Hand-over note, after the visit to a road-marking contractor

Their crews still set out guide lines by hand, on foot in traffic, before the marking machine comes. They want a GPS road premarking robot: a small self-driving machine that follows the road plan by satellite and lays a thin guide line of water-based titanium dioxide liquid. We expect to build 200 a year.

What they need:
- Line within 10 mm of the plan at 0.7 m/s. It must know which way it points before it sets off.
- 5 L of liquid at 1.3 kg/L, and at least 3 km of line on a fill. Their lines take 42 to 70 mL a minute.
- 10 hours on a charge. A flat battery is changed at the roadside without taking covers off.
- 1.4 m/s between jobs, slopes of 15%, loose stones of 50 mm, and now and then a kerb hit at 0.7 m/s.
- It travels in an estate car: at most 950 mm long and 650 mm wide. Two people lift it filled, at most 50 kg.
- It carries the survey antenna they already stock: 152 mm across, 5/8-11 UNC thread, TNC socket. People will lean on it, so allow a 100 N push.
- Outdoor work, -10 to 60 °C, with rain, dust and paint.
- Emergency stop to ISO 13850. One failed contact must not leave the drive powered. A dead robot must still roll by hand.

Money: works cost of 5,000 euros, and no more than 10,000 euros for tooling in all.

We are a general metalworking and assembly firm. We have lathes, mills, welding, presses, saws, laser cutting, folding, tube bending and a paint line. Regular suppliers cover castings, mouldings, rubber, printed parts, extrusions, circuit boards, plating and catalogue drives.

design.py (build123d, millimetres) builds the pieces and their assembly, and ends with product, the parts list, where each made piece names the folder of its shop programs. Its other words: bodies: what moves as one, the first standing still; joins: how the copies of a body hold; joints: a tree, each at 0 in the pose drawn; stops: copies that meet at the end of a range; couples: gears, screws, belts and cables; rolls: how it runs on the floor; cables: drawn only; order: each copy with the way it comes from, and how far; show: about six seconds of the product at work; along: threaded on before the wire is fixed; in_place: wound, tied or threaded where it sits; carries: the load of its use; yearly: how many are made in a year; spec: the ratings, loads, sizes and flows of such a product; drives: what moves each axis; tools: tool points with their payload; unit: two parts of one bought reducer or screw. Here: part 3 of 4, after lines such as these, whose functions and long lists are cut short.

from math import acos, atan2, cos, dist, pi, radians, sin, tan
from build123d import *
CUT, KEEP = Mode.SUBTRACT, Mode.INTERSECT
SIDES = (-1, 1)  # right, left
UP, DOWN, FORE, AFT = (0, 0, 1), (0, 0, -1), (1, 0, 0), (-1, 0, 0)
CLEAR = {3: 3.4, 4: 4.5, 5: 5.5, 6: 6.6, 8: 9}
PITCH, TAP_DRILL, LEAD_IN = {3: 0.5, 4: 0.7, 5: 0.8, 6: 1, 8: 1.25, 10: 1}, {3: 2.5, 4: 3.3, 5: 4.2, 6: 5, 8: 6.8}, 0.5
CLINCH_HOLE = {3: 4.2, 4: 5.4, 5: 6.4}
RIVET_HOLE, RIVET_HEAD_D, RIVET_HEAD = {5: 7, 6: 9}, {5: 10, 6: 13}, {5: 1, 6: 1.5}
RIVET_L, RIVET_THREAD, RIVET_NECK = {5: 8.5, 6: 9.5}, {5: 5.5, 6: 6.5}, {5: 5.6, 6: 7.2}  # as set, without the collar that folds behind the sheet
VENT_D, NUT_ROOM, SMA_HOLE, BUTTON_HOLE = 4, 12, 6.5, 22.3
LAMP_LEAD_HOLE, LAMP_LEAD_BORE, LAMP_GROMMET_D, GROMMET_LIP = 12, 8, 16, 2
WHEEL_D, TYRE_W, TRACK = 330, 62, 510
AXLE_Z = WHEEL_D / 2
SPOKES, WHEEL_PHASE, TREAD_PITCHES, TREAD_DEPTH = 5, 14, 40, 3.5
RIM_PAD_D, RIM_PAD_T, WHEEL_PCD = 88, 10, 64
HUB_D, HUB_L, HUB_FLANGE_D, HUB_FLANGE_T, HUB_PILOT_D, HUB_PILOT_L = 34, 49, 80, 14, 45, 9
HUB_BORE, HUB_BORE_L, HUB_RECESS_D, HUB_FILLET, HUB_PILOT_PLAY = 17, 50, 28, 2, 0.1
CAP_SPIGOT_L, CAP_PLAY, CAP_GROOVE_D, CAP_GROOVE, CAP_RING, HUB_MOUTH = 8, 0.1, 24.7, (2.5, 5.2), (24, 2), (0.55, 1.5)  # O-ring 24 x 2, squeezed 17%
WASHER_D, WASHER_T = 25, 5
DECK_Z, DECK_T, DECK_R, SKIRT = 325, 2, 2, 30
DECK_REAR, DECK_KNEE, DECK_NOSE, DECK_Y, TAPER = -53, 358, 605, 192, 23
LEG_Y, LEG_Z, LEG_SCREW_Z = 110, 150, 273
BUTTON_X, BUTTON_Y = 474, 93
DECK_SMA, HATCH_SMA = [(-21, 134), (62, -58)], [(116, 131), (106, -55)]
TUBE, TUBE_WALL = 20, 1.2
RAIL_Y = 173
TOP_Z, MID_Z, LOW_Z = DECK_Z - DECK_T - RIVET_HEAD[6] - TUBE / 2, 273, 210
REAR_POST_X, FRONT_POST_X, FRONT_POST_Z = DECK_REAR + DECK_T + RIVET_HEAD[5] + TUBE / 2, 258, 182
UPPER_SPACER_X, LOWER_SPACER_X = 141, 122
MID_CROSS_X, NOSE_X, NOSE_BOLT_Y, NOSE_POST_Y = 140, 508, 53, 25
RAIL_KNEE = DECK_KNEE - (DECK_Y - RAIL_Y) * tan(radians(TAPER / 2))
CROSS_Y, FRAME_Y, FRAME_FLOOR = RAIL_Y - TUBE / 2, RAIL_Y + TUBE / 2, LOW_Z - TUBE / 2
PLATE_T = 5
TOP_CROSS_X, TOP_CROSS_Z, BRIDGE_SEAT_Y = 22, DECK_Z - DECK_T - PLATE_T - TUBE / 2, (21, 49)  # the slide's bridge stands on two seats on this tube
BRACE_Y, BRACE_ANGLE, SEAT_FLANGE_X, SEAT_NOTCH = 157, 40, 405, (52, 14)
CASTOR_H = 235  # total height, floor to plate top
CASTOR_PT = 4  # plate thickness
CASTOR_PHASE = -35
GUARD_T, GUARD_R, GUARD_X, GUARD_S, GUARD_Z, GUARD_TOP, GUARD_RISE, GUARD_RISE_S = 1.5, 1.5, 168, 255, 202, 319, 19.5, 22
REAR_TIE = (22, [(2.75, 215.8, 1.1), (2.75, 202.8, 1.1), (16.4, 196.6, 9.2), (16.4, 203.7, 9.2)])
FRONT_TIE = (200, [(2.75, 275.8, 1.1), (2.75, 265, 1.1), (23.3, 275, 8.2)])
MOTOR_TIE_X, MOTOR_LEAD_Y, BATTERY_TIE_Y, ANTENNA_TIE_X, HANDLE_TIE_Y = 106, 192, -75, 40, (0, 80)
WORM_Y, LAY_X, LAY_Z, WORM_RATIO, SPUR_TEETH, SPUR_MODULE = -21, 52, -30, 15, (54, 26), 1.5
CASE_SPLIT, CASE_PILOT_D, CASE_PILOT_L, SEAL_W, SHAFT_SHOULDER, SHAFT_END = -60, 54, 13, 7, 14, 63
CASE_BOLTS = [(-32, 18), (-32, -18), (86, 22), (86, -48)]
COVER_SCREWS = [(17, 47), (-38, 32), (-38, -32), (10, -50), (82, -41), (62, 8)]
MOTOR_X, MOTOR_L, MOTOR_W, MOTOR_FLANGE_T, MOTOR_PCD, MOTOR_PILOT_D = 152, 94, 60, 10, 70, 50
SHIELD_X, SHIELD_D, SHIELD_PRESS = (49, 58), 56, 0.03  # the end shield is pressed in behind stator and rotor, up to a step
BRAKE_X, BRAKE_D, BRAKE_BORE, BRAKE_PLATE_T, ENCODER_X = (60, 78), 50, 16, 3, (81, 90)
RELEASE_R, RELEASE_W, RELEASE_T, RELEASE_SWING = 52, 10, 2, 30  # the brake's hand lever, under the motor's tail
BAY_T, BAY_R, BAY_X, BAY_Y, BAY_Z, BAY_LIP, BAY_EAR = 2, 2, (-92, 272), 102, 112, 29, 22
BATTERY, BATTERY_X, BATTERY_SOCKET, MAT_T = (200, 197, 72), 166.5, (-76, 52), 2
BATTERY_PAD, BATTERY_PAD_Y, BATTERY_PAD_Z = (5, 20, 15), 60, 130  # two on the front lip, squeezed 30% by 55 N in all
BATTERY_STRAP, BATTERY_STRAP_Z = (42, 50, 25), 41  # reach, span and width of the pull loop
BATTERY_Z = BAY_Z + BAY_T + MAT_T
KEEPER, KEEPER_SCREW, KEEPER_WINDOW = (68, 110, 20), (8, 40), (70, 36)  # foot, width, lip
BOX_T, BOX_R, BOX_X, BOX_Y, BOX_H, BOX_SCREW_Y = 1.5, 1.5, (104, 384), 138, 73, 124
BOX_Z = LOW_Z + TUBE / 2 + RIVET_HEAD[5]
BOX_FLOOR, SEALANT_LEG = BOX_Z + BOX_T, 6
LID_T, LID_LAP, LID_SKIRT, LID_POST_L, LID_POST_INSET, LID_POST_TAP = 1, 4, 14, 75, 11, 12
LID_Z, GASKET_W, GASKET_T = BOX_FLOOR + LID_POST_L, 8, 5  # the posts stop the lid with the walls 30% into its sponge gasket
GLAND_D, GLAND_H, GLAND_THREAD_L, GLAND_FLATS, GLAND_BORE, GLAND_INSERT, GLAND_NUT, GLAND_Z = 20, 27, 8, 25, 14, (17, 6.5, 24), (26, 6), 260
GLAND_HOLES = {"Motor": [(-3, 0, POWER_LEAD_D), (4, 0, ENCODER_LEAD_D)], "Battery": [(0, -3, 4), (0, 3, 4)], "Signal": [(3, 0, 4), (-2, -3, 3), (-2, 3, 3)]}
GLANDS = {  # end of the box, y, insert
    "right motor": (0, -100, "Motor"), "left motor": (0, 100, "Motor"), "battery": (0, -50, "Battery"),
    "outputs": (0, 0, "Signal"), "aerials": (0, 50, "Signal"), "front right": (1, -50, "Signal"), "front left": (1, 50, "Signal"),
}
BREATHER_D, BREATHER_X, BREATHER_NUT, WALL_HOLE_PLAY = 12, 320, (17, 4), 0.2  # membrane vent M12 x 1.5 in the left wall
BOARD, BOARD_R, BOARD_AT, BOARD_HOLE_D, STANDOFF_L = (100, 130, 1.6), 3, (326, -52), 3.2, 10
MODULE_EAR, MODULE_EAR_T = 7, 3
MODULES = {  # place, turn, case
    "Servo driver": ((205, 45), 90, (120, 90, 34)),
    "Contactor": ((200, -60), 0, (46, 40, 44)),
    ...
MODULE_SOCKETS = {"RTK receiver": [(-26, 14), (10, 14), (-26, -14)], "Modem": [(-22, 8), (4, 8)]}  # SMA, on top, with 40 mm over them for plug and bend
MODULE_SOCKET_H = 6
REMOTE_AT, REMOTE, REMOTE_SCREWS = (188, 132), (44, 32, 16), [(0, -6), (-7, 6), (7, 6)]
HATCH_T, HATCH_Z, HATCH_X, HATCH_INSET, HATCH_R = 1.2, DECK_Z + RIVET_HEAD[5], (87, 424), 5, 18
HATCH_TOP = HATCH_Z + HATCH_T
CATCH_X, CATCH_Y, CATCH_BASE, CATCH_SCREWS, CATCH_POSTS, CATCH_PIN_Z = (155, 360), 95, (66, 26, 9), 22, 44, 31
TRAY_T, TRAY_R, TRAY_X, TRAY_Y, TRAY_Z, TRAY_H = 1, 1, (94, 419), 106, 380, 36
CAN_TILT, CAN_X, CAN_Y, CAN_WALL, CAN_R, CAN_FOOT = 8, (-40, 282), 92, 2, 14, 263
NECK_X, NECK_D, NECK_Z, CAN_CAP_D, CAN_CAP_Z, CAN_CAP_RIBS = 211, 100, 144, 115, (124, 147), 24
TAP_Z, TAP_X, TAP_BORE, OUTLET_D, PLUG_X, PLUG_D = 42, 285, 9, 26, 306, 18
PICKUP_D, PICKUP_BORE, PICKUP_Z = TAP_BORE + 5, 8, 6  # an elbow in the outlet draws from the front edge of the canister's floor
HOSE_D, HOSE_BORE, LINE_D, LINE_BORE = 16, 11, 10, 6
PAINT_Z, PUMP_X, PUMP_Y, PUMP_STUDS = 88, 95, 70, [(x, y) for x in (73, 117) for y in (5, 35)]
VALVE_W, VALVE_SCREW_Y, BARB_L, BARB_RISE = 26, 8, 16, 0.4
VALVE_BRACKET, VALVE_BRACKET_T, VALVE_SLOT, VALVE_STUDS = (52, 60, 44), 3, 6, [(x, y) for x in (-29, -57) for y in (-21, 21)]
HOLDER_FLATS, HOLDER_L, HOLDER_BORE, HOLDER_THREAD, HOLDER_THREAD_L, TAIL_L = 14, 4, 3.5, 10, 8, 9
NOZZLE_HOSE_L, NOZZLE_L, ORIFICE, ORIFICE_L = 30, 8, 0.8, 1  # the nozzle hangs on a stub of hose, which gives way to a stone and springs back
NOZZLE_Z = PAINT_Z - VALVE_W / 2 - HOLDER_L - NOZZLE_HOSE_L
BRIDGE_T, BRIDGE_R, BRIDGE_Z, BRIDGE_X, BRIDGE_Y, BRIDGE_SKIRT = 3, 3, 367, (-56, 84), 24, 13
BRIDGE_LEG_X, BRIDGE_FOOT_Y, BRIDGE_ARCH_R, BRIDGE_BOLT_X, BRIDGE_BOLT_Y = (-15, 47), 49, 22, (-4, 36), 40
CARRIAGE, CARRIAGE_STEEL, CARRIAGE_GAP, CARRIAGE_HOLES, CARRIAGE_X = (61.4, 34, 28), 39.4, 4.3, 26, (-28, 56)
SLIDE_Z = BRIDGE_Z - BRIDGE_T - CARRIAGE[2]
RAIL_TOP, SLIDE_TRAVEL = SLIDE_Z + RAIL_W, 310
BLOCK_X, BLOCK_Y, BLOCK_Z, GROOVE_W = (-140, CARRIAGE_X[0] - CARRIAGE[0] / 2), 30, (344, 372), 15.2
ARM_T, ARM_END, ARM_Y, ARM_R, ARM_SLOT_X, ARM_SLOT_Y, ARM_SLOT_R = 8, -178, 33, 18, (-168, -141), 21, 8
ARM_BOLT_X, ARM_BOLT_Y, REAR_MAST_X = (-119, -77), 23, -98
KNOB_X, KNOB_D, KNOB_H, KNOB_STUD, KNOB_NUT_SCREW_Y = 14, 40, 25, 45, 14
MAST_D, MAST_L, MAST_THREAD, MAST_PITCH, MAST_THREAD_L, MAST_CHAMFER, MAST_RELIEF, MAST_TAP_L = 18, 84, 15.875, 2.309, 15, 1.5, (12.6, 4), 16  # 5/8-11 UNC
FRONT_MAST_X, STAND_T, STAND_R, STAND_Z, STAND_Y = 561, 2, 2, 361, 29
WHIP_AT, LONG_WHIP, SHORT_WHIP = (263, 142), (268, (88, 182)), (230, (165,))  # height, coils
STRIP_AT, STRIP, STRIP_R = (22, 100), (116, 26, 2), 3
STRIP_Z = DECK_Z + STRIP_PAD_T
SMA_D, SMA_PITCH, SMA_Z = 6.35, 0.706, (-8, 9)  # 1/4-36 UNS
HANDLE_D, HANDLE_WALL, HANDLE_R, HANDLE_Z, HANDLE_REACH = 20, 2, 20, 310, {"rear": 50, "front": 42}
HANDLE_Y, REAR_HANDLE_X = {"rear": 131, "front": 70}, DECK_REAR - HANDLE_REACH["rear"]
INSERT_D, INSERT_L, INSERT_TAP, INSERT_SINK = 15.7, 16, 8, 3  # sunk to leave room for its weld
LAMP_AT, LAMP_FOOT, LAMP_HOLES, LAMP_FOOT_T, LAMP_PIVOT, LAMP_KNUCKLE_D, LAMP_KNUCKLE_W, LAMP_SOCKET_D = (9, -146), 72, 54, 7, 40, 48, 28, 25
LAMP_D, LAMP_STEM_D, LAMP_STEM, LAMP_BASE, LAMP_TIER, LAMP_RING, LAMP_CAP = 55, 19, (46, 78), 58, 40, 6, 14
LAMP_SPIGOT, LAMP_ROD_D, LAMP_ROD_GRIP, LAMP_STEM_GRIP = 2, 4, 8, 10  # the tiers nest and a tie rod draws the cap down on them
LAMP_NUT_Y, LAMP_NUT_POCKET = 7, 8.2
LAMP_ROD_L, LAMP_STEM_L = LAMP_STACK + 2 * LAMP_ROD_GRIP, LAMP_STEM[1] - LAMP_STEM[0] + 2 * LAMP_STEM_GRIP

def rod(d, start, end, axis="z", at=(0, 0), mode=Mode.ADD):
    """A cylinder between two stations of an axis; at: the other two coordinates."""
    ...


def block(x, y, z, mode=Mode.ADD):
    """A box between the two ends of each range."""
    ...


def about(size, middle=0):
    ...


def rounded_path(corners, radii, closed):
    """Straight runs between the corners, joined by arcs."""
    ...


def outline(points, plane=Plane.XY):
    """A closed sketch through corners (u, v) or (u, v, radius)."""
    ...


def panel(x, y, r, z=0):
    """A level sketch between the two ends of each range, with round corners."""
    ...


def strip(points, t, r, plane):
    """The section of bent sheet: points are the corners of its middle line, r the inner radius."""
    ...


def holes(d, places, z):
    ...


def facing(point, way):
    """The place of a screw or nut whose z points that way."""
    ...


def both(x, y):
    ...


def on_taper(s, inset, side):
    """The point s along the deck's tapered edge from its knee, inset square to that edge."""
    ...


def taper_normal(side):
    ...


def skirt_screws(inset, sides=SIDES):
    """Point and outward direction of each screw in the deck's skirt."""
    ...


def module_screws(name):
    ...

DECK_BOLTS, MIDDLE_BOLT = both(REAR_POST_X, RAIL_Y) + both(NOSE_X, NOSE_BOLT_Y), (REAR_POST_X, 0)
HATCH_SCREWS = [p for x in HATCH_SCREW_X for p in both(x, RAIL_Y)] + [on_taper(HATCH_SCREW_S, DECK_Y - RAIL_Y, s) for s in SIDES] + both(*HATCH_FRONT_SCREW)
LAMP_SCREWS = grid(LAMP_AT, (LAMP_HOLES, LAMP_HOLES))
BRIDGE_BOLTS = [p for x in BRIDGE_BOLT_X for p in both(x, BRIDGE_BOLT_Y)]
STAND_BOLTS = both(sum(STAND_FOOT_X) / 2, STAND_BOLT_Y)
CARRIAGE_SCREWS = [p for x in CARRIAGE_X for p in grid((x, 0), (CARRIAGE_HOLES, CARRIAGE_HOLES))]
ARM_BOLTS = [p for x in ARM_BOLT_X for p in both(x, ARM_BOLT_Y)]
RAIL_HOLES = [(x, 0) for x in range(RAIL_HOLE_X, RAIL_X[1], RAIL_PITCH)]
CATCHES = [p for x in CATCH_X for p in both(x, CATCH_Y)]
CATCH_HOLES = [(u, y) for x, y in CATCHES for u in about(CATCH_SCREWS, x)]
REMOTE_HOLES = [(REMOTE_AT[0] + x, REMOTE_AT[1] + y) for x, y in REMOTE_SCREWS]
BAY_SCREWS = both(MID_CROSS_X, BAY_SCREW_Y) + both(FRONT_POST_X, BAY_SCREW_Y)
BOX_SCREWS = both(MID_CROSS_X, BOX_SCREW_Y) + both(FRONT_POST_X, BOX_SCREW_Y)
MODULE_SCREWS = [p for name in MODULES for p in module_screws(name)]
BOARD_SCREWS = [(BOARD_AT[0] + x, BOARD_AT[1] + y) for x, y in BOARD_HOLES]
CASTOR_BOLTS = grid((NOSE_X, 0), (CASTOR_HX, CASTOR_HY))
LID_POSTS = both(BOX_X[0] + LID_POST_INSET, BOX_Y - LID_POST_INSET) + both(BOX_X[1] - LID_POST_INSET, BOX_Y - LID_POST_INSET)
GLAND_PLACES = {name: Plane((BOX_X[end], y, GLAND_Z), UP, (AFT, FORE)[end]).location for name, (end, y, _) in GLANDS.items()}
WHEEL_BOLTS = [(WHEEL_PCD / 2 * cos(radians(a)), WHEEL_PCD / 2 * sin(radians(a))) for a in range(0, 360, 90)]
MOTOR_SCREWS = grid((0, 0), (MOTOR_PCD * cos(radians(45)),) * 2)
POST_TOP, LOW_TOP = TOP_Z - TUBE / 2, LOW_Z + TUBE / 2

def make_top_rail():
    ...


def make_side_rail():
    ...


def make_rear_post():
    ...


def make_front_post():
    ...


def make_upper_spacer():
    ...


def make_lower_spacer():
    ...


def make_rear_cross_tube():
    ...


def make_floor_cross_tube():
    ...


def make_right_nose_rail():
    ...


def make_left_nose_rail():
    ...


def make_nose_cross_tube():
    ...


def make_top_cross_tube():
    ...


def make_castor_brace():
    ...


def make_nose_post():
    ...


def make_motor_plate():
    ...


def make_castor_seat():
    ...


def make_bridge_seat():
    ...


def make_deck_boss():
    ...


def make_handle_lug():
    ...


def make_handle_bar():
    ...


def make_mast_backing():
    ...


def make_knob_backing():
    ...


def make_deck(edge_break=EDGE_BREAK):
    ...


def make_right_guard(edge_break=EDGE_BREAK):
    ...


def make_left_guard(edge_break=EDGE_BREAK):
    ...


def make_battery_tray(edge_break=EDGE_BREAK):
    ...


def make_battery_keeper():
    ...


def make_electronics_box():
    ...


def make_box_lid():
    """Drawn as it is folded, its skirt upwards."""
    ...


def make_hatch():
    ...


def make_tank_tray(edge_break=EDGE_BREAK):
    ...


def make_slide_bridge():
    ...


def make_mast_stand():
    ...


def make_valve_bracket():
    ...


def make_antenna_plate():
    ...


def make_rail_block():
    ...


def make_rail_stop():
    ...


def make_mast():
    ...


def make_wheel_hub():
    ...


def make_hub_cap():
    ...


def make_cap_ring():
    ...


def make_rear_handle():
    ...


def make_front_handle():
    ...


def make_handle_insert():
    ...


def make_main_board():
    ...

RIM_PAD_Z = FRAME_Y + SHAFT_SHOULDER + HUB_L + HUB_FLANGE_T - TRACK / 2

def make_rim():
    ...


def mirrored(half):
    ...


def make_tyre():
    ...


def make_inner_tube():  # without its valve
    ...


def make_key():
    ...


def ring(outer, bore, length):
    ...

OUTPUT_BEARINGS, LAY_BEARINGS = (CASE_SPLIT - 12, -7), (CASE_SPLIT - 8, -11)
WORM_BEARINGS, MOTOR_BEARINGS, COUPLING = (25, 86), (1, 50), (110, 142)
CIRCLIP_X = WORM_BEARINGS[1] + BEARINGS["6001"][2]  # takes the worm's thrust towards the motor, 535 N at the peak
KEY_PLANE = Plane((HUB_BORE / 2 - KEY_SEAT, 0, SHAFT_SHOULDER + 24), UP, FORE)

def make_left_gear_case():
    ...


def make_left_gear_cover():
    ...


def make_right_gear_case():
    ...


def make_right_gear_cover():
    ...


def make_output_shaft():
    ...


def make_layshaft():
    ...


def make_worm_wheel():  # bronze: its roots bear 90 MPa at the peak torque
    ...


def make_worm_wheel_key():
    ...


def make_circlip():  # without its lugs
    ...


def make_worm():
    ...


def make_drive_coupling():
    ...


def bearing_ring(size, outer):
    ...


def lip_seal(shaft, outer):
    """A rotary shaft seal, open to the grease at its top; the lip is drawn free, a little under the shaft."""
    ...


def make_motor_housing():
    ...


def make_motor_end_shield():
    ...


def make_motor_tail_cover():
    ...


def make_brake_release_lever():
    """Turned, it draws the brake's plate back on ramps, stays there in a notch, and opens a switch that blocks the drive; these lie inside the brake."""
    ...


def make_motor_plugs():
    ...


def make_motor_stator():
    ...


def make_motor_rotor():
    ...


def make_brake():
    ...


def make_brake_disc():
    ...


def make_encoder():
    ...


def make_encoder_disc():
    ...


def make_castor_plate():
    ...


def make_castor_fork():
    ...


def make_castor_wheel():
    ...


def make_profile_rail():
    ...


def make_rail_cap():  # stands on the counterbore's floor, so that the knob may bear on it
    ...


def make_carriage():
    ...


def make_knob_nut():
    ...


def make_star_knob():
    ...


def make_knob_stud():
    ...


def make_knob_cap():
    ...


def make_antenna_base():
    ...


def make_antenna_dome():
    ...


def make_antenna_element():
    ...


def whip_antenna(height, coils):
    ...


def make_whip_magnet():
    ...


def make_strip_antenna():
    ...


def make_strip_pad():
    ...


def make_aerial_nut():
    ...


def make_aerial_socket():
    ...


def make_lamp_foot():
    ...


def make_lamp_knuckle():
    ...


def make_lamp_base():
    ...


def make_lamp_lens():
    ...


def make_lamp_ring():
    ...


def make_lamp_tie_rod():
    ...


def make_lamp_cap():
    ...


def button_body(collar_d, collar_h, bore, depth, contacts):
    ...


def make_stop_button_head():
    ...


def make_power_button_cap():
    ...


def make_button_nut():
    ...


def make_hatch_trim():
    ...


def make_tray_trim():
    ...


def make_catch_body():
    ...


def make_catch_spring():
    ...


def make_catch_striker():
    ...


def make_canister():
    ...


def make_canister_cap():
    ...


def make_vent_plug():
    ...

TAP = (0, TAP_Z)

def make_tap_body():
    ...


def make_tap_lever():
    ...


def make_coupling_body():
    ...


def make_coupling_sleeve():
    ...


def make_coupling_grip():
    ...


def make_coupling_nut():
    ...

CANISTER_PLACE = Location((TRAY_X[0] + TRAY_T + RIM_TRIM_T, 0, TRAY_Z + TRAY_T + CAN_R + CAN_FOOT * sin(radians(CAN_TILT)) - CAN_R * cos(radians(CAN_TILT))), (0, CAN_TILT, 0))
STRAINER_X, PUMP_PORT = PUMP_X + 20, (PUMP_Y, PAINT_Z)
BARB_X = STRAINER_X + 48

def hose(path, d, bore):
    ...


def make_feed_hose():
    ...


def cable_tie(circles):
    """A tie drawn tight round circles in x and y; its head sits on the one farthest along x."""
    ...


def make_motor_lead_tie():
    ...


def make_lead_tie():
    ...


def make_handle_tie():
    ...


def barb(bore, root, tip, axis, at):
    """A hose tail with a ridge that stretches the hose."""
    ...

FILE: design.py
def make_pickup_elbow():
    return hose(rounded_path([(TAP_X + 8, *TAP), (CAN_FOOT, *TAP), (CAN_FOOT, 0, PICKUP_Z)], [0, PICKUP_D, 0], False), PICKUP_D, PICKUP_BORE)


def make_pressure_hose():
    route = [(PUMP_X - 22, *PUMP_PORT), (0, *PUMP_PORT), (0, VALVE_W / 2 + 2, PAINT_Z)]
    return hose(rounded_path(route, [0, 32, 0], False), LINE_D, LINE_BORE)


def make_pump():
    with BuildPart() as pump:
        block(about(40, PUMP_X), about(30, PUMP_Y), about(40, PAINT_Z))
        fillet(pump.edges().filter_by(Axis.Y), 5)
        rod(32, -12, PUMP_Y, "y", (PUMP_X, PAINT_Z))
        block(about(56, PUMP_X), (-3, 43), (BAY_Z - 3, BAY_Z))
        block(about(16, PUMP_X), (-3, 43), (PAINT_Z, BAY_Z))
        rod(LINE_D, PUMP_X - 22, PUMP_X, "x", PUMP_PORT)
        barb(LINE_BORE, PUMP_X - 22, PUMP_X - 22 - BARB_L, "x", PUMP_PORT)
        rod(4, PUMP_X - 22 - BARB_L, STRAINER_X, "x", PUMP_PORT, CUT)
        rod(HOLDER_THREAD, STRAINER_X - 9, STRAINER_X, "x", PUMP_PORT, CUT)
        holes(CLEAR[4], PUMP_STUDS, (BAY_Z - 3, BAY_Z))
    return pump.part


def make_strainer():
    with BuildPart() as strainer:
        rod(28, STRAINER_X, BARB_X, "x", PUMP_PORT)
        chamfer(strainer.edges().filter_by(GeomType.CIRCLE), 4)
        rod(HOLDER_THREAD, STRAINER_X - 8, STRAINER_X, "x", PUMP_PORT)
        barb(HOSE_BORE, BARB_X, BARB_X + BARB_L, "x", PUMP_PORT)
        rod(22, STRAINER_X + 6, BARB_X - 6, "x", PUMP_PORT, CUT)
        rod(6, STRAINER_X - 8, BARB_X + BARB_L, "x", PUMP_PORT, CUT)
    return strainer.part


def make_solenoid_valve():
    w = VALVE_W / 2
    with BuildPart() as valve:
        Box(VALVE_W, VALVE_W, VALVE_W)
        rod(24, -w - 34, -w, "y")  # coil
        rod(LINE_D, w, w + 2, "y")
        barb(LINE_BORE, w + 2, w + 2 + BARB_L, "y", (0, 0))
        rod(3.5, -2, w + 2 + BARB_L, "y", mode=CUT)
        rod(3.5, -w, 2, mode=CUT)
        rod(HOLDER_THREAD, -w, HOLDER_THREAD_L + 1 - w, mode=CUT)
        for y in about(2 * VALVE_SCREW_Y):
            rod(4, -w, 7.5 - w, "x", (y, 0), CUT)
    return valve.part


def make_nozzle_holder():
    with BuildPart() as tail:
        with BuildSketch():
            RegularPolygon(HOLDER_FLATS / 2, 6, major_radius=False)
        extrude(amount=-HOLDER_L)
        rod(HOLDER_THREAD, 0, HOLDER_THREAD_L)
        barb(LINE_BORE, -HOLDER_L, -HOLDER_L - TAIL_L, "z", (0, 0))
        rod(HOLDER_BORE, -HOLDER_L - TAIL_L, HOLDER_THREAD_L, mode=CUT)
    return tail.part


def make_nozzle():
    with BuildPart() as nozzle:
        with BuildSketch():
            RegularPolygon(5, 6, major_radius=False)
        extrude(amount=-NOZZLE_L / 2)
        with Locations((0, 0, -0.75 * NOZZLE_L)):
            Cone(2.5, 4, NOZZLE_L / 2)
        barb(LINE_BORE, 0, TAIL_L, "z", (0, 0))
        rod(HOLDER_BORE, ORIFICE_L - NOZZLE_L, TAIL_L, mode=CUT)
        rod(ORIFICE, -NOZZLE_L, 0, mode=CUT)
    return nozzle.part


# Electrical units

def make_battery():
    length, width, height = BATTERY
    with BuildPart() as battery:
        block(about(length), about(width), (0, height))
        fillet(battery.edges(), 4)
        block((-length / 2 - 12, 0), about(24, BATTERY_SOCKET[0]), about(12, BATTERY_SOCKET[1]))  # XT90 socket
        rod(20, -length / 2 - 12, 0, "x", (-BATTERY_SOCKET[0], BATTERY_SOCKET[1]))  # charge socket under its cap
        block((-length / 2 - 8, 0), about(26, -BATTERY_SOCKET[0]), about(14, BATTERY_SOCKET[1] / 2))  # cover of the main fuse
        rod(16, -length / 2 - 4, 0, "x", (BATTERY_SOCKET[0], BATTERY_SOCKET[1] / 2))  # switch
    return battery.part


def make_battery_strap():
    reach, span, width = BATTERY_STRAP
    x = -BATTERY[0] / 2
    with BuildPart() as loop:
        extrude(strip([(x, -span / 2), (x - reach, -span / 2), (x - reach, span / 2), (x, span / 2)], 1.5, 16, Plane.XY.offset(BATTERY_STRAP_Z)), amount=width / 2, both=True)
    return loop.part


def make_battery_mat():
    with BuildPart() as mat:
        block(about(BATTERY[0] - 4), about(BATTERY[1] - 4), (-MAT_T, 0))
    return mat.part


def make_battery_pad():
    with BuildPart() as pad:
        block((-BATTERY_PAD[0], 0), about(BATTERY_PAD[1]), about(BATTERY_PAD[2]))
    return pad.part


def module(name):
    (x, y), turn, (length, width, height) = MODULES[name]
    with BuildPart() as unit:
        with Locations(Location((x, y, BOX_FLOOR), (0, 0, turn))):
            block(about(length), about(width), (0, height))
            chamfer(unit.edges().group_by(Axis.Z)[-1], 1.5)
            block(about(length + 4 * MODULE_EAR - 2), about(min(width, max(width - 16, 14))), (0, MODULE_EAR_T))
            if width > 80:  # cooling fins
                for u in range(-45, 46, 10):
                    block(about(2, u), about(width - 30), (height, height + 10))
            for p in MODULE_SOCKETS.get(name, ()):
                rod(SMA_D, height, height + MODULE_SOCKET_H, at=p)
        holes(CLEAR[4], module_screws(name), (BOX_FLOOR, BOX_FLOOR + MODULE_EAR_T))
    return unit.part


def make_remote_receiver():
    with BuildPart() as unit:
        block(about(REMOTE[0]), about(REMOTE[1]), (-REMOTE[2], 0))
        fillet(unit.edges().filter_by(Axis.Z), 3)
        holes(4, REMOTE_SCREWS, (-9, 0))
    return unit.part


def make_lid_gasket():
    def rim(grow, r):
        return panel((BOX_X[0] - grow, BOX_X[1] + grow), about(2 * (BOX_Y + grow)), r, LID_Z)

    outer = LID_LAP - 2 * LID_T
    with BuildPart() as gasket:
        extrude(rim(outer, 2), amount=-GASKET_T)
        extrude(rim(outer - GASKET_W, 1), amount=-GASKET_T, mode=CUT)
    return gasket.part


def make_corner_sealant():
    """The bead that closes a folded corner of the box and its relief."""
    leg, height = SEALANT_LEG, BOX_H - BOX_T
    with BuildPart() as bead:
        block((0, 2 * leg), (0, 2 * leg), (0, height))
        fillet(bead.edges().group_by(Axis.Z)[0], BOX_R)
        extrude(outline([(0, 0), (leg, 0), (0, leg)]), amount=height, mode=KEEP)
    return bead.part


def make_lid_post():
    with BuildPart() as post:
        with BuildSketch():
            RegularPolygon(3.5, 6, major_radius=False)
        extrude(amount=LID_POST_L)
        for end in (0, LID_POST_L):
            rod(4, *about(2 * LID_POST_TAP, end), mode=CUT)
    return post.part


def make_cable_gland():  # body, sealing ring and dome nut as one
    r, (insert_d, low, high) = GLAND_FLATS / 2 - 0.5, GLAND_INSERT
    with BuildPart() as gland:
        revolve(outline([(0, -GLAND_THREAD_L), (GLAND_D / 2, -GLAND_THREAD_L), (GLAND_D / 2, 0), (r, 0), (r, GLAND_H, 4), (0, GLAND_H)], Plane.XZ), Axis.Z)
        with Locations((0, 0, 1), (0, 0, 10)):
            add(hexagon(GLAND_FLATS, 6))
        rod(GLAND_BORE, -GLAND_THREAD_L, GLAND_H, mode=CUT)
        rod(insert_d, low, high, mode=CUT)
    return gland.part


def gland_insert(kind):
    d, low, high = GLAND_INSERT
    with BuildPart() as insert:
        rod(d, low, high)
        for u, v, size in GLAND_HOLES[kind]:
            rod(size, low, high, at=(u, v), mode=CUT)
    return insert.part


def panel_nut(d, flats, height):
    with BuildPart() as nut:
        add(hexagon(flats, height))
        rod(d, 0, height, mode=CUT)
    return nut.part


def make_breather():
    with BuildPart() as vent:
        add(hexagon(BREATHER_NUT[0], 6))
        rod(BREATHER_D, -GLAND_THREAD_L, 0)
        rod(7, -GLAND_THREAD_L, 4, mode=CUT)
    return vent.part


def grommet(hole, bore, d, sheet):
    t = sheet / 2
    half = [(hole / 2, t), (d / 2, t, 0.8), (d / 2, t + GROMMET_LIP, 0.8), (bore / 2, t + GROMMET_LIP, 0.4), (bore / 2, 0)]
    with BuildPart() as part:
        revolve(outline(mirrored(half), Plane.XZ), Axis.Z)
    return part.part


# Fasteners: a screw bears on z = 0 and points to -z

HEX = {4: (7, 2.8), 5: (8, 3.5), 6: (10, 4), 8: (13, 5.3), 10: (16, 6.4)}  # ISO 4017
SOCKET = {3: (5.5, 2.5), 4: (7, 3), 5: (8.5, 4), 8: (13, 6)}  # ISO 4762
NYLOC = {4: (7, 3.2, 5), 5: (8, 4.7, 6.2), 10: (16, 8.4, 11.4)}  # ISO 7040
FLANGE = {5: (11.8, 1, 5.4), 6: (14.2, 1.1, 6.6), 8: (17.9, 1.2, 8.1)}  # DIN 6921: flange, its edge, head
CLINCH_D = {5: 8.7}


def hexagon(flats, height):
    with BuildPart() as part:
        with BuildSketch():
            RegularPolygon(flats / 2, 6, major_radius=False)
        extrude(amount=height)
        revolve(outline([(0, 0), (0.6 * flats, 0), (0.6 * flats, height - 0.1 * flats * tan(radians(30))), (flats / 2 - 0.1, height), (0, height)], Plane.XZ), Axis.Z, mode=KEEP)
    return part.part


def screw(kind, d, length):
    with BuildPart() as part:
        rod(d, -length, 0)
        chamfer(part.edges().group_by(Axis.Z)[0], 0.1 * d)
        if kind == "hex":
            add(hexagon(*HEX[d]))
        elif kind == "flange":
            across, edge, head = FLANGE[d]
            add(hexagon(HEX[d][0], head))
            revolve(outline([(0, 0), (across / 2, 0), (across / 2, edge), (d / 2, 2 * edge), (0, 2 * edge)], Plane.XZ), Axis.Z)
        elif kind == "thumb":
            rod(2 * d, 0, 7.5)
            rod(4 * d, 7.5, 11.5)
        else:
            top = d if kind == "socket" else 0.55 * d
            if kind == "socket":
                rod(SOCKET[d][0], 0, d)
            else:
                revolve(outline([(0, 0), (0.95 * d, 0), (0.95 * d, 0.1 * d), (0.7 * d, 0.4 * d), (0.4 * d, top), (0, top)], Plane.XZ), Axis.Z)
            with BuildSketch(Plane.XY.offset(top)):
                RegularPolygon((SOCKET[d][1] if kind == "socket" else 0.62 * d) / 2, 6, major_radius=False)
            extrude(amount=-top / 2, mode=CUT)
    return part.part


def lock_nut(d):
    flats, height, top = NYLOC[d]
    with BuildPart() as nut:
        add(hexagon(flats, height))
        rod(0.9 * flats, height, top)
        rod(d, 0, top, mode=CUT)
    return nut.part


def clinch_nut(d):
    with BuildPart() as nut:
        rod(CLINCH_D[d], 0, 2)
        rod(CLINCH_HOLE[d], -0.9, 0)
        rod(d, -0.9, 2, mode=CUT)
    return nut.part


def rivet_nut(d):
    with BuildPart() as nut:
        rod(RIVET_HEAD_D[d], 0, RIVET_HEAD[d])
        rod(RIVET_HOLE[d], -RIVET_L[d], 0)
        rod(d, -RIVET_L[d], 0, mode=CUT)
        rod(RIVET_NECK[d], RIVET_THREAD[d] - RIVET_L[d], RIVET_HEAD[d], mode=CUT)
    return nut.part


def make_stud():
    with BuildPart() as stud:
        rod(4, 0, 12)
    return stud.part


if __name__ == "__main__":
    def level(places, z, way=UP):
        return [facing((*p, z), way) for p in places]

    def upright(x, y, wall):
        """A post: the tube's x stands up, its drilled wall faces that way."""
        return Plane((x, y, 0), UP, wall).location

    def axle(side, y):
        """On the drive axle, z outwards, turned as the wheel stands."""
        return Plane((0, side * y, AXLE_Z), (-sin(radians(WHEEL_PHASE)), 0, -cos(radians(WHEEL_PHASE))), (0, side, 0)).location

    def layshaft(side, y=0):
        return facing((LAY_X, side * (FRAME_Y + y), AXLE_Z + LAY_Z), (0, side, 0))

    def worm_axis(side, x=0):
        return facing((x, side * (FRAME_Y + WORM_Y), AXLE_Z), FORE)

    def motor(side, turn=None):
        return Location((MOTOR_X, side * (FRAME_Y + WORM_Y), AXLE_Z), (90 - 90 * side if turn is None else turn, 0, 0))

    def slanted(x, y, z, angle, side, up=UP):
        """A tube that runs forwards and inwards."""
        return Plane((x, side * y, z), (cos(radians(angle)), -side * sin(radians(angle)), 0), up).location

    def glands(kind):
        return [GLAND_PLACES[name] for name in GLANDS if GLANDS[name][2] == kind]

    def on_guard(s):
        """Across the left guard: x inwards, y up."""
        inward = -Vector(taper_normal(1))
        return Plane((*on_taper(s, 0, 1), 0), inward, inward.cross(Vector(UP))).location

    across = lambda x, z: Location((x, 0, z), (0, 0, 90))
    bridge_middle, box_inside = sum(BRIDGE_LEG_X) / 2, ((BOX_X[0] + BOX_T, BOX_X[1] - BOX_T), BOX_Y - BOX_T)
    box_corners = [Location((box_inside[0][end], side * box_inside[1], BOX_FLOOR), (0, 0, 90 * k)) for k, (end, side) in enumerate(((0, -1), (1, -1), (1, 1), (0, 1)))]
    hub_y, castor = FRAME_Y + SHAFT_SHOULDER, Pos(NOSE_X, 0, CASTOR_H)
    lamp, arm_top, deck_under = Pos(*LAMP_AT, DECK_Z + LAMP_PIVOT), BLOCK_Z[1] + ARM_T, DECK_Z - DECK_T
    tier = lambda k: lamp * Pos(0, 0, LAMP_STEM[1] + LAMP_BASE + k * (LAMP_TIER + LAMP_RING))
    masts = [Pos(FRONT_MAST_X, 0, STAND_Z), Pos(REAR_MAST_X, 0, arm_top)]
    discs = [masts[0] * Pos(0, 0, MAST_L), masts[1] * Location((0, 0, MAST_L), (0, 0, 90))]
    knob, buttons = Pos(KNOB_X, 0, RAIL_TOP + KNOB_STUD), [Location((*p, DECK_Z), (0, 0, -s * TAPER)) for s, p in zip(SIDES, both(BUTTON_X, BUTTON_Y))]
    handle_ends = [((x, s * HANDLE_Y[end], HANDLE_Z), way) for end, x, way in (("rear", DECK_REAR, AFT), ("front", DECK_NOSE, FORE)) for s in SIDES]
    catches, coupling = [Pos(*p, HATCH_TOP) for p in CATCHES], CANISTER_PLACE * Pos(0, 0, TAP_Z)

    seats = {"6004": [axle(s, FRAME_Y + y) for s in SIDES for y in OUTPUT_BEARINGS],
             "6001": [p for s in SIDES for p in (*[layshaft(s, y) for y in LAY_BEARINGS], worm_axis(s, WORM_BEARINGS[1]), worm_axis(s, MOTOR_X + MOTOR_BEARINGS[0]))],
             "608": [p for s in SIDES for p in (worm_axis(s, WORM_BEARINGS[0]), worm_axis(s, MOTOR_X + MOTOR_BEARINGS[1]))]}

    def each(places, piece):
        return [place * piece for place in places]

    assembly = Compound(children=[
        *each([Pos(0, s * RAIL_Y, TOP_Z) for s in SIDES], make_top_rail()),  # Top rail
        *each([Pos(0, s * RAIL_Y, z) for s in SIDES for z in (LOW_Z, MID_Z)], make_side_rail()),  # Side rail
        *each([upright(REAR_POST_X, s * RAIL_Y, AFT) for s in SIDES], make_rear_post()),  # Rear post
        *each([upright(FRONT_POST_X, s * RAIL_Y, AFT) for s in SIDES], make_front_post()),  # Front post
        *each([upright(UPPER_SPACER_X, s * RAIL_Y, (0, s, 0)) for s in SIDES], make_upper_spacer()),  # Upper spacer
        *each([upright(LOWER_SPACER_X, s * RAIL_Y, (0, s, 0)) for s in SIDES], make_lower_spacer()),  # Lower spacer
        across(REAR_POST_X, MID_Z) * make_rear_cross_tube(),  # Rear cross tube-1
        Pos(*MIDDLE_BOLT, deck_under) * make_deck_boss(),  # Deck boss-1
        *each([across(x, LOW_Z) for x in (MID_CROSS_X, FRONT_POST_X)], make_floor_cross_tube()),  # Floor cross tube
        slanted(RAIL_KNEE, RAIL_Y, TOP_Z, TAPER, -1) * make_right_nose_rail(),  # Right nose rail-1
        slanted(RAIL_KNEE, RAIL_Y, TOP_Z, TAPER, 1) * make_left_nose_rail(),  # Left nose rail-1
        across(NOSE_X, TOP_Z) * make_nose_cross_tube(),  # Nose cross tube-1
        across(TOP_CROSS_X, TOP_CROSS_Z) * make_top_cross_tube(),  # Top cross tube-1
        *each([Location((bridge_middle, 0, deck_under - PLATE_T), (0, 0, turn)) * Pos(-bridge_middle, 0) for turn in (180, 0)], make_bridge_seat()),  # Bridge seat
        *each([upright(NOSE_X, s * NOSE_POST_Y, AFT) for s in SIDES], make_nose_post()),  # Nose post
        castor * make_castor_seat(),  # Castor seat-1
        *each([slanted(FRONT_POST_X + TUBE / 2, BRACE_Y, LOW_Z, BRACE_ANGLE, s, (0, 0, -s)) for s in SIDES], make_castor_brace()),  # Castor brace
        *each([Location((0, y, AXLE_Z), (90, 0, 0)) for y in (-FRAME_Y, FRAME_Y + PLATE_T)], make_motor_plate()),  # Motor plate
        *each(level(DECK_BOLTS, TOP_Z + TUBE / 2), rivet_nut(6)),  # Rivet nut M6
        *each([facing((REAR_POST_X - TUBE / 2, s * RAIL_Y, LEG_SCREW_Z), AFT) for s in SIDES]
              + level(BOX_SCREWS, LOW_TOP) + level(BAY_SCREWS, FRAME_FLOOR, DOWN) + level(HATCH_SCREWS, DECK_Z), rivet_nut(5)),  # Rivet nut M5

        Pos(0, -FRAME_Y, AXLE_Z) * make_right_gear_case(),  # Right gearbox case-1
        Pos(0, FRAME_Y, AXLE_Z) * make_left_gear_case(),  # Left gearbox case-1
        Pos(0, -FRAME_Y, AXLE_Z) * make_right_gear_cover(),  # Right gearbox cover-1
        Pos(0, FRAME_Y, AXLE_Z) * make_left_gear_cover(),  # Left gearbox cover-1
        *each([axle(s, FRAME_Y) for s in SIDES], make_output_shaft()),  # Output shaft
        *each([layshaft(s) for s in SIDES], make_layshaft()),  # Layshaft
        *each([layshaft(s) for s in SIDES], make_worm_wheel()),  # Worm wheel
        *each([layshaft(s) for s in SIDES], make_worm_wheel_key()),  # Worm wheel key
        *each([worm_axis(s) for s in SIDES], make_worm()),  # Worm
        *each([worm_axis(s) for s in SIDES], make_drive_coupling()),  # Drive coupling
        *each(seats["6004"], bearing_ring("6004", True)),  # Bearing 6004 outer ring
        *each(seats["6004"], bearing_ring("6004", False)),  # Bearing 6004 inner ring
        *each(seats["6001"], bearing_ring("6001", True)),  # Bearing 6001 outer ring
        *each(seats["6001"], bearing_ring("6001", False)),  # Bearing 6001 inner ring
        *each(seats["608"], bearing_ring("608", True)),  # Bearing 608 outer ring
        *each(seats["608"], bearing_ring("608", False)),  # Bearing 608 inner ring
        *each([axle(s, FRAME_Y + CASE_PILOT_L) * Rot(180, 0, 0) for s in SIDES], lip_seal(20, 35)),  # Output shaft seal
        *each([worm_axis(s, CIRCLIP_X) for s in SIDES], make_circlip()),  # Circlip
        *each([worm_axis(s, CIRCLIP_X + 4 + SEAL_W) * Rot(180, 0, 0) for s in SIDES], lip_seal(12, 28)),  # Input shaft seal
        *each([motor(s) for s in SIDES], make_motor_housing()),  # Motor housing
        *each([motor(s, 0) for s in SIDES], make_motor_tail_cover()),  # Motor tail cover
        *each([motor(s) for s in SIDES], make_motor_plugs()),  # Motor plugs
        *each([worm_axis(s, MOTOR_X) for s in SIDES], make_motor_stator()),  # Motor stator
        *each([worm_axis(s, MOTOR_X) for s in SIDES], make_motor_rotor()),  # Motor rotor
        *each([worm_axis(s, MOTOR_X) for s in SIDES], make_motor_end_shield()),  # Motor end shield
        *each([worm_axis(s, MOTOR_X + SHIELD_X[1]) for s in SIDES], ring(BRAKE_D, BRAKE_BORE, BRAKE_PLATE_T)),  # Brake plate
        *each([worm_axis(s, MOTOR_X) for s in SIDES], make_brake()),  # Brake
        *each([worm_axis(s, MOTOR_X) for s in SIDES], make_brake_disc()),  # Brake disc
        *each([motor(s, -s * RELEASE_SWING / 2) for s in SIDES], make_brake_release_lever()),  # Brake release lever
        *each([worm_axis(s, MOTOR_X) for s in SIDES], make_encoder()),  # Encoder
        *each([worm_axis(s, MOTOR_X) for s in SIDES], make_encoder_disc()),  # Encoder disc
        *each([facing((x, s * (FRAME_Y + CASE_SPLIT - 4), AXLE_Z + z), (0, -s, 0)) for s in SIDES for x, z in COVER_SCREWS], screw("socket", 4, 12)),  # Cover screw
        *each([motor(s) * facing((MOTOR_FLANGE_T, *p), FORE) for s in SIDES for p in MOTOR_SCREWS], screw("socket", 5, 20)),  # Motor screw
        *each([facing((x, s * (FRAME_Y + PLATE_T), AXLE_Z + z), (0, s, 0)) for s in SIDES for x, z in CASE_BOLTS], screw("hex", 6, 16)),  # Gearbox bolt, thread lock

        *each([axle(s, FRAME_Y) * KEY_PLANE.location for s in SIDES], make_key()),  # Key
        *each([axle(s, hub_y) for s in SIDES], make_wheel_hub()),  # Wheel hub
        *each([axle(s, hub_y + HUB_BORE_L) for s in SIDES], ring(WASHER_D, 6.4, WASHER_T)),  # Axle washer
        *each([axle(s, hub_y + HUB_BORE_L + WASHER_T) for s in SIDES], screw("hex", 6, 20)),  # Axle bolt, thread lock
        *each([axle(s, hub_y + HUB_L + HUB_FLANGE_T + HUB_PILOT_L) for s in SIDES], make_hub_cap()),  # Hub cap
        *each([axle(s, hub_y + HUB_L + HUB_FLANGE_T + HUB_PILOT_L - sum(CAP_GROOVE) / 2) for s in SIDES], make_cap_ring()),  # Cap O-ring
        *each([axle(s, TRACK / 2) for s in SIDES], make_rim()),  # Rim
        *each([axle(s, TRACK / 2) for s in SIDES], make_tyre()),  # Tyre
        *each([axle(s, TRACK / 2) for s in SIDES], make_inner_tube()),  # Inner tube
        *each([axle(s, TRACK / 2 + RIM_PAD_Z + RIM_PAD_T) * Pos(*p) for s in SIDES for p in WHEEL_BOLTS], screw("hex", 8, 25)),  # Wheel bolt, thread lock

        castor * make_castor_plate(),  # Castor plate-1
        castor * Rot(0, 0, CASTOR_PHASE) * make_castor_fork(),  # Castor fork-1
        castor * Rot(0, 0, CASTOR_PHASE) * make_castor_wheel(),  # Castor wheel-1
        *each(level(CASTOR_BOLTS, CASTOR_H + PLATE_T), screw("hex", 10, 25)),  # Castor bolt
        *each(level(CASTOR_BOLTS, CASTOR_H - CASTOR_PT, DOWN), lock_nut(10)),  # Castor nut

        Pos() * make_battery_tray(),  # Battery tray-1
        *each(level(BAY_SCREWS, FRAME_FLOOR - RIVET_HEAD[5] - BAY_T, DOWN), screw("flange", 5, 16)),  # Battery tray screw
        Pos(BATTERY_X, 0, BATTERY_Z) * make_battery_mat(),  # Battery mat-1
        *each(level(both(BAY_X[1] - BAY_T, BATTERY_PAD_Y), BATTERY_PAD_Z), make_battery_pad()),  # Battery pad
        Pos(BATTERY_X, 0, BATTERY_Z) * make_battery(),  # Battery-1
        Pos(BATTERY_X, 0, BATTERY_Z) * make_battery_strap(),  # Battery strap-1
        Pos() * make_battery_keeper(),  # Battery keeper-1
        *each(level(both(*KEEPER_SCREW), BAY_Z + 2 * BAY_T), screw("thumb", 5, 8)),  # Thumb screw
        *each(level(PUMP_STUDS + VALVE_STUDS, BAY_Z + BAY_T, DOWN), make_stud()),  # Stud
        *each(level(PUMP_STUDS, BAY_Z - 3, DOWN) + level(VALVE_STUDS, BAY_Z - VALVE_BRACKET_T, DOWN), lock_nut(4)),  # Stud nut
        Pos() * make_pump(),  # Pump-1
        Pos() * make_strainer(),  # Strainer-1
        Pos() * make_valve_bracket(),  # Valve bracket-1
        Pos(0, 0, PAINT_Z) * make_solenoid_valve(),  # Solenoid valve-1
        *each([facing((-VALVE_W / 2 - VALVE_BRACKET_T, s * VALVE_SCREW_Y, PAINT_Z), AFT) for s in SIDES], screw("socket", 4, 8)),  # Valve screw
        Pos(0, 0, PAINT_Z - VALVE_W / 2) * make_nozzle_holder(),  # Nozzle holder-1
        Pos(0, 0, NOZZLE_Z) * ring(LINE_D, LINE_BORE, NOZZLE_HOSE_L),  # Nozzle hose-1
        Pos(0, 0, NOZZLE_Z) * make_nozzle(),  # Nozzle-1
        Pos() * make_pressure_hose(),  # Pressure hose-1
        *each([facing((PUMP_X - 26, *PUMP_PORT), AFT), facing((0, VALVE_W / 2 + 6, PAINT_Z), (0, 1, 0)), facing((0, 0, NOZZLE_Z + NOZZLE_HOSE_L - 1), DOWN), Pos(0, 0, NOZZLE_Z + 1)],
              ring(LINE_D + 1.6, LINE_D, 7)),  # Small hose clamp
        Pos() * make_feed_hose(),  # Feed hose-1
        facing((BARB_X + 4, *PUMP_PORT), FORE) * ring(HOSE_D + 1.6, HOSE_D, 7),  # Large hose clamp-1
        on_guard(REAR_TIE[0]) * cable_tie(REAR_TIE[1]),  # Rear hose tie-1
        on_guard(FRONT_TIE[0]) * cable_tie(FRONT_TIE[1]),  # Front hose tie-1
        *each([Plane((MOTOR_TIE_X, s * RAIL_Y, LOW_Z), (0, -s, 0), FORE).location for s in SIDES], make_motor_lead_tie()),  # Motor lead tie
        Plane((REAR_POST_X, BATTERY_TIE_Y, MID_Z), UP, (0, 1, 0)).location * make_lead_tie(),  # Lead tie-1
        Plane((ANTENNA_TIE_X, RAIL_Y, MID_Z), DOWN, FORE).location * make_lead_tie(),  # Lead tie-2
        *each([Plane((DECK_NOSE + HANDLE_REACH["front"], 0, HANDLE_Z), AFT, (0, 1, 0)).location]
              + [Plane((REAR_HANDLE_X, y, HANDLE_Z), DOWN, (0, 1, 0)).location for y in HANDLE_TIE_Y], make_handle_tie()),  # Handle tie

        Pos() * make_electronics_box(),  # Electronics box-1
        *each(level(BOX_SCREWS, BOX_FLOOR), screw("flange", 5, 16)),  # Box screw
        *each(box_corners, make_corner_sealant()),  # Corner sealant
        *each(GLAND_PLACES.values(), make_cable_gland()),  # Cable gland
        *each(glands("Motor"), gland_insert("Motor")),  # Motor gland insert
        *each(glands("Battery"), gland_insert("Battery")),  # Battery gland insert
        *each(glands("Signal"), gland_insert("Signal")),  # Signal gland insert
        *each([p * facing((0, 0, -BOX_T), DOWN) for p in GLAND_PLACES.values()], panel_nut(GLAND_D, *GLAND_NUT)),  # Gland nut
        facing((BREATHER_X, BOX_Y, GLAND_Z), (0, 1, 0)) * make_breather(),  # Breather-1
        facing((BREATHER_X, BOX_Y - BOX_T, GLAND_Z), (0, -1, 0)) * panel_nut(BREATHER_D, *BREATHER_NUT),  # Breather nut-1
        *each(level(MODULE_SCREWS + LID_POSTS, BOX_Z), make_stud()),  # Box stud
        *each(level(BOARD_SCREWS, BOX_Z), ring(CLINCH_HOLE[3], 3, STANDOFF_L)),  # Standoff
        Pos(*BOARD_AT, BOX_Z + STANDOFF_L) * make_main_board(),  # Main board-1
        *each(level(BOARD_SCREWS, BOX_Z + STANDOFF_L + BOARD[2]), screw("socket", 3, 8)),  # Board screw
        Pos() * module("Servo driver"),  # Servo driver-1
        Pos() * module("Contactor"),  # Contactor-1
        Pos() * module("Fuse holder"),  # Fuse holder-1
        Pos() * module("RTK receiver"),  # RTK receiver-1
        Pos() * module("Modem"),  # Modem-1
        Pos() * module("Inertial unit"),  # Inertial unit-1
        *each(level(MODULE_SCREWS, BOX_FLOOR + MODULE_EAR_T), lock_nut(4)),  # Module nut
        *each(level(LID_POSTS, BOX_FLOOR), make_lid_post()),  # Lid post
        Pos() * make_lid_gasket(),  # Lid gasket-1
        Location((0, 0, LID_Z + LID_T), (180, 0, 0)) * make_box_lid(),  # Box lid-1
        *each(level(LID_POSTS, LID_Z + LID_T), screw("button", 4, 8)),  # Lid screw

        Pos() * make_deck(),  # Deck-1
        *each(level([*DECK_BOLTS, MIDDLE_BOLT], DECK_Z), screw("flange", 6, 16)),  # Deck bolt
        *each([facing((DECK_REAR, s * RAIL_Y, LEG_SCREW_Z), AFT) for s in SIDES], screw("flange", 5, 16)),  # Leg screw
        Pos() * make_right_guard(),  # Right guard-1
        Pos() * make_left_guard(),  # Left guard-1
        *each([facing(p, -Vector(way)) for p, way in skirt_screws(DECK_T + GUARD_T)] + level(LAMP_SCREWS + STAND_BOLTS, deck_under, DOWN)
              + level(both(*KEEPER_SCREW), BAY_Z, DOWN), clinch_nut(5)),  # Clinch nut M5
        *each([facing(p, way) for p, way in skirt_screws(0)], screw("hex", 5, 6)),  # Guard screw
        Location((DECK_REAR, 0, HANDLE_Z), (0, 0, 180)) * make_rear_handle(),  # Rear handle-1
        Pos(DECK_NOSE, 0, HANDLE_Z) * make_front_handle(),  # Front handle-1
        *each([facing(p, way) * Pos(0, 0, INSERT_SINK) for p, way in handle_ends], make_handle_insert()),  # Handle insert
        *each([Plane((DECK_REAR + DECK_T + PLATE_T / 2, 0, 0), (0, s, 0), (s, 0, 0)).location for s in SIDES], make_handle_lug()),  # Handle lug
        Plane.YZ.offset(DECK_NOSE - DECK_T - PLATE_T).location * Pos(0, HANDLE_Z) * make_handle_bar(),  # Handle bar-1
        *each([facing(p, -Vector(way)) * Pos(0, 0, DECK_T + PLATE_T) for p, way in handle_ends], screw("flange", 8, 20)),  # Handle bolt, thread lock
        buttons[0] * button_body(28, 7, 19, 30, 1),  # Power button body-1
        buttons[0] * make_power_button_cap(),  # Power button cap-1
        buttons[0] * ring(50, BUTTON_HOLE, 1),  # Power legend plate-1
        buttons[1] * button_body(28, 12, 16, 32, 2),  # Emergency stop body-1
        buttons[1] * make_stop_button_head(),  # Emergency stop head-1
        buttons[1] * ring(60, BUTTON_HOLE, 1),  # Stop legend plate-1
        *each(buttons, make_button_nut()),  # Button nut
        *each(level(DECK_SMA, deck_under) + level(HATCH_SMA, HATCH_Z), make_aerial_socket()),  # Aerial socket
        *each(level(DECK_SMA, DECK_Z) + level(HATCH_SMA, HATCH_TOP), make_aerial_nut()),  # Aerial nut
        Pos(*STRIP_AT, DECK_Z) * make_strip_pad(),  # Strip pad-1
        Pos(*STRIP_AT, STRIP_Z) * make_strip_antenna(),  # Strip antenna-1

        Pos(*LAMP_AT, DECK_Z - DECK_T / 2) * grommet(LAMP_LEAD_HOLE, LAMP_LEAD_BORE, LAMP_GROMMET_D, DECK_T),  # Lamp grommet-1
        Pos(*LAMP_AT, DECK_Z) * make_lamp_foot(),  # Lamp foot-1
        *each(level(LAMP_SCREWS, DECK_Z + LAMP_FOOT_T), screw("hex", 5, 12)),  # Lamp screw
        lamp * make_lamp_knuckle(),  # Lamp knuckle-1
        lamp * facing((0, 3 - LAMP_KNUCKLE_W / 2, 0), (0, -1, 0)) * screw("button", 5, 25),  # Lamp clamp screw-1
        lamp * facing((0, LAMP_NUT_Y, 0), (0, 1, 0)) * lock_nut(5),  # Lamp clamp nut-1
        lamp * Pos(0, 0, LAMP_STEM[0] - LAMP_STEM_GRIP) * ring(LAMP_STEM_D, LAMP_STEM_D - 3, LAMP_STEM_L),  # Lamp stem-1
        lamp * make_lamp_base(),  # Lamp base-1
        tier(0) * make_lamp_lens(),  # Green tier-1
        tier(1) * make_lamp_lens(),  # Amber tier-1
        tier(2) * make_lamp_lens(),  # Red tier-1
        *each([tier(k) * Pos(0, 0, LAMP_TIER) for k in (0, 1)], make_lamp_ring()),  # Lamp ring
        tier(0) * Pos(0, 0, -LAMP_ROD_GRIP) * make_lamp_tie_rod(),  # Lamp tie rod-1
        tier(2) * Pos(0, 0, LAMP_TIER) * make_lamp_cap(),  # Lamp cap-1

        Pos() * make_slide_bridge(),  # Slide bridge-1
        Pos() * make_mast_stand(),  # Mast stand-1
        *each(level(STAND_BOLTS, DECK_Z + STAND_T), screw("hex", 5, 8)),  # Bracket screw
        *each(level(BRIDGE_BOLTS, DECK_Z + BRIDGE_T), screw("hex", 5, 12)),  # Bridge bolt
        *each([Pos(x, 0, SLIDE_Z) for x in CARRIAGE_X], make_carriage()),  # Carriage
        *each(level(CARRIAGE_SCREWS, BRIDGE_Z), screw("socket", 4, 8)),  # Carriage screw
        Pos(0, 0, SLIDE_Z) * make_profile_rail(),  # Profile rail-1
        *each(level(RAIL_HOLES[2:-1], RAIL_TOP), make_rail_cap()),  # Rail cap
        Pos() * make_rail_block(),  # Rail block-1
        Pos() * make_rail_stop(),  # Rail stop-1
        *each(level(RAIL_HOLES[:2] + RAIL_HOLES[-1:], SLIDE_Z, DOWN), screw("button", 4, 25)),  # Rail screw, thread lock
        Pos() * make_antenna_plate(),  # Antenna plate-1
        *each(level(ARM_BOLTS, arm_top), screw("hex", 6, 20)),  # Plate bolt
        Pos(KNOB_X, 0, BRIDGE_Z) * make_knob_nut(),  # Knob nut-1
        *each(level(both(KNOB_X, KNOB_NUT_SCREW_Y), BRIDGE_Z + 4), screw("socket", 3, 12)),  # Knob nut screw
        Pos(KNOB_X, 0, BRIDGE_Z - BRIDGE_T - PLATE_T) * make_knob_backing(),  # Knob backing-1
        knob * make_star_knob(),  # Star knob-1
        knob * make_knob_stud(),  # Knob stud-1
        knob * make_knob_cap(),  # Knob cap-1
        *each(masts, make_mast()),  # Mast
        Pos(FRONT_MAST_X, 0, STAND_Z - STAND_T - PLATE_T) * make_mast_backing(),  # Mast backing-1
        *each([facing((FRONT_MAST_X, 0, STAND_Z - STAND_T - PLATE_T), DOWN), facing((REAR_MAST_X, 0, BLOCK_Z[1]), DOWN)], screw("socket", 8, 20)),  # Mast screw, thread lock
        *each(discs, make_antenna_base()),  # Antenna base
        *each(discs, make_antenna_element()),  # Antenna element
        *each(discs, make_antenna_dome()),  # Antenna dome

        Pos() * make_hatch(),  # Hatch-1
        Pos() * make_hatch_trim(),  # Hatch trim-1
        *each(level(HATCH_SCREWS, HATCH_TOP), screw("hex", 5, 12)),  # Hatch screw
        Pos(*REMOTE_AT, HATCH_Z) * make_remote_receiver(),  # Remote receiver-1
        Pos(WHIP_AT[0], -WHIP_AT[1], HATCH_TOP) * whip_antenna(*LONG_WHIP),  # Long whip antenna-1
        Pos(*WHIP_AT, HATCH_TOP) * whip_antenna(*SHORT_WHIP),  # Short whip antenna-1
        *each(level(both(*WHIP_AT), HATCH_TOP), make_whip_magnet()),  # Whip magnet
        *each(catches, make_catch_body()),  # Catch body
        *each([c * Pos(x, 0, CATCH_BASE[2]) for c in catches for x in about(CATCH_POSTS)], make_catch_spring()),  # Catch coil
        *each(catches, make_catch_striker()),  # Catch striker
        *each(level(CATCH_HOLES, HATCH_Z, DOWN) + level(CATCH_HOLES, TRAY_Z + TRAY_T) + level(REMOTE_HOLES, HATCH_TOP), screw("button", 4, 8)),  # Catch screw
        Pos() * make_tank_tray(),  # Tank tray-1
        Pos() * make_tray_trim(),  # Tray trim-1

        CANISTER_PLACE * make_canister(),  # Canister-1
        CANISTER_PLACE * make_pickup_elbow(),  # Pickup elbow-1
        CANISTER_PLACE * Pos(NECK_X, 0, 0) * make_canister_cap(),  # Canister cap-1
        CANISTER_PLACE * Pos(NECK_X, 0, 0) * make_vent_plug(),  # Vent plug-1
        CANISTER_PLACE * make_tap_body(),  # Tap body-1
        CANISTER_PLACE * make_tap_lever(),  # Tap lever-1
        coupling * make_coupling_body(),  # Coupling body-1
        coupling * make_coupling_sleeve(),  # Coupling sleeve-1
        coupling * make_coupling_grip(),  # Coupling grip-1
        coupling * make_coupling_nut(),  # Coupling nut-1
    ])


YELLOW, BLACK, STEEL, STAINLESS = "#f5ad0a paint", "black plastic", "zinc steel", "stainless steel"
GEARMOTOR = "right-angle servo gearmotor 24 V 200 W, 0.64 N m at 3000 rpm, worm and spur gearbox 31:1, spring brake 0.4 N m with hand release lever and interlock switch, 1000-line encoder"
WHEEL = "pneumatic wheel 330 x 62 on a cast alloy rim, 4 holes on 64"
CASTOR = "swivel castor, top plate 140 x 110, 200 x 50 rubber, 200 kg"
STACK_LIGHT = "LED stack light 55 mm, red amber green, 24 V 3 W, folding foot"
RAIL_SET = "profile rail 15, 590 long, with two sealed standard carriages and hole caps, 11.4 kN"
GNSS = "multi-band GNSS survey antenna 152 mm, 5/8-11 UNC, TNC"
CATCH = "stainless self-locking spring catch 66 mm with striker"
CANISTER = "water canister 5 L, at least 5.3 L to the neck, with vented cap"
TAP_UNIT = "canister tap, quarter turn, with quick-coupling nipple"
CABLE_TIE = "cable tie 3.6 x 140, UV-proof"
QUICK = "quick coupling for 1/2 inch hose"
STAR_KNOB = "star knob 40, M8x45 stud"
STOP_BUTTON = "emergency stop button 22 mm, 40 mm head, twist release, 2 NC, 10 A"
POWER_BUTTON = "rotary selector switch 22 mm, off and on, 5 A"
BATTERY_PACK = "lithium-ion battery pack 24 V 25 Ah, 600 Wh, with BMS protection and thermistor, 40 A fuse, switch, XT90, capped charge socket and pull loop"
GLAND = "cable gland M20 x 1.5, IP68, with slit multi-hole insert"


def made(name, material, finish, **more):
    return {name: {"folder": name.lower().replace(" ", "_"), "material": material, "finish": finish, **more}}


def unit(name, material, finish, grams, **more):
    return {"bought": name, "material": material, "finish": finish, "grams": grams, **more}


def thread(d, start, end, male=False, pitch=None):
    return {"male": male, "d": d, "pitch": pitch or PITCH[d], "from": list(start), "to": list(end)}


def flange_bolt(d, length, grams):
    return unit(f"hex flange bolt M{d} x {length}, class 8.8, zinc plated, DIN 6921, with thread lock", STEEL, STEEL, grams, threads=[thread(d, (0, 0, 0), (0, 0, -length), True)])


def case_threads(side):
    return ([thread(6, (x, 0, z), (x, -13 * side, z)) for x, z in CASE_BOLTS]
            + [thread(4, (x, CASE_SPLIT * side, z), (x, (CASE_SPLIT + 12) * side, z)) for x, z in COVER_SCREWS]
            + [thread(5, (MOTOR_X, (WORM_Y + y) * side, z), (MOTOR_X - 13, (WORM_Y + y) * side, z)) for y, z in MOTOR_SCREWS])


def copies(name, last, first=1):
    return [f"{name}-{k}" for k in range(first, last + 1)]
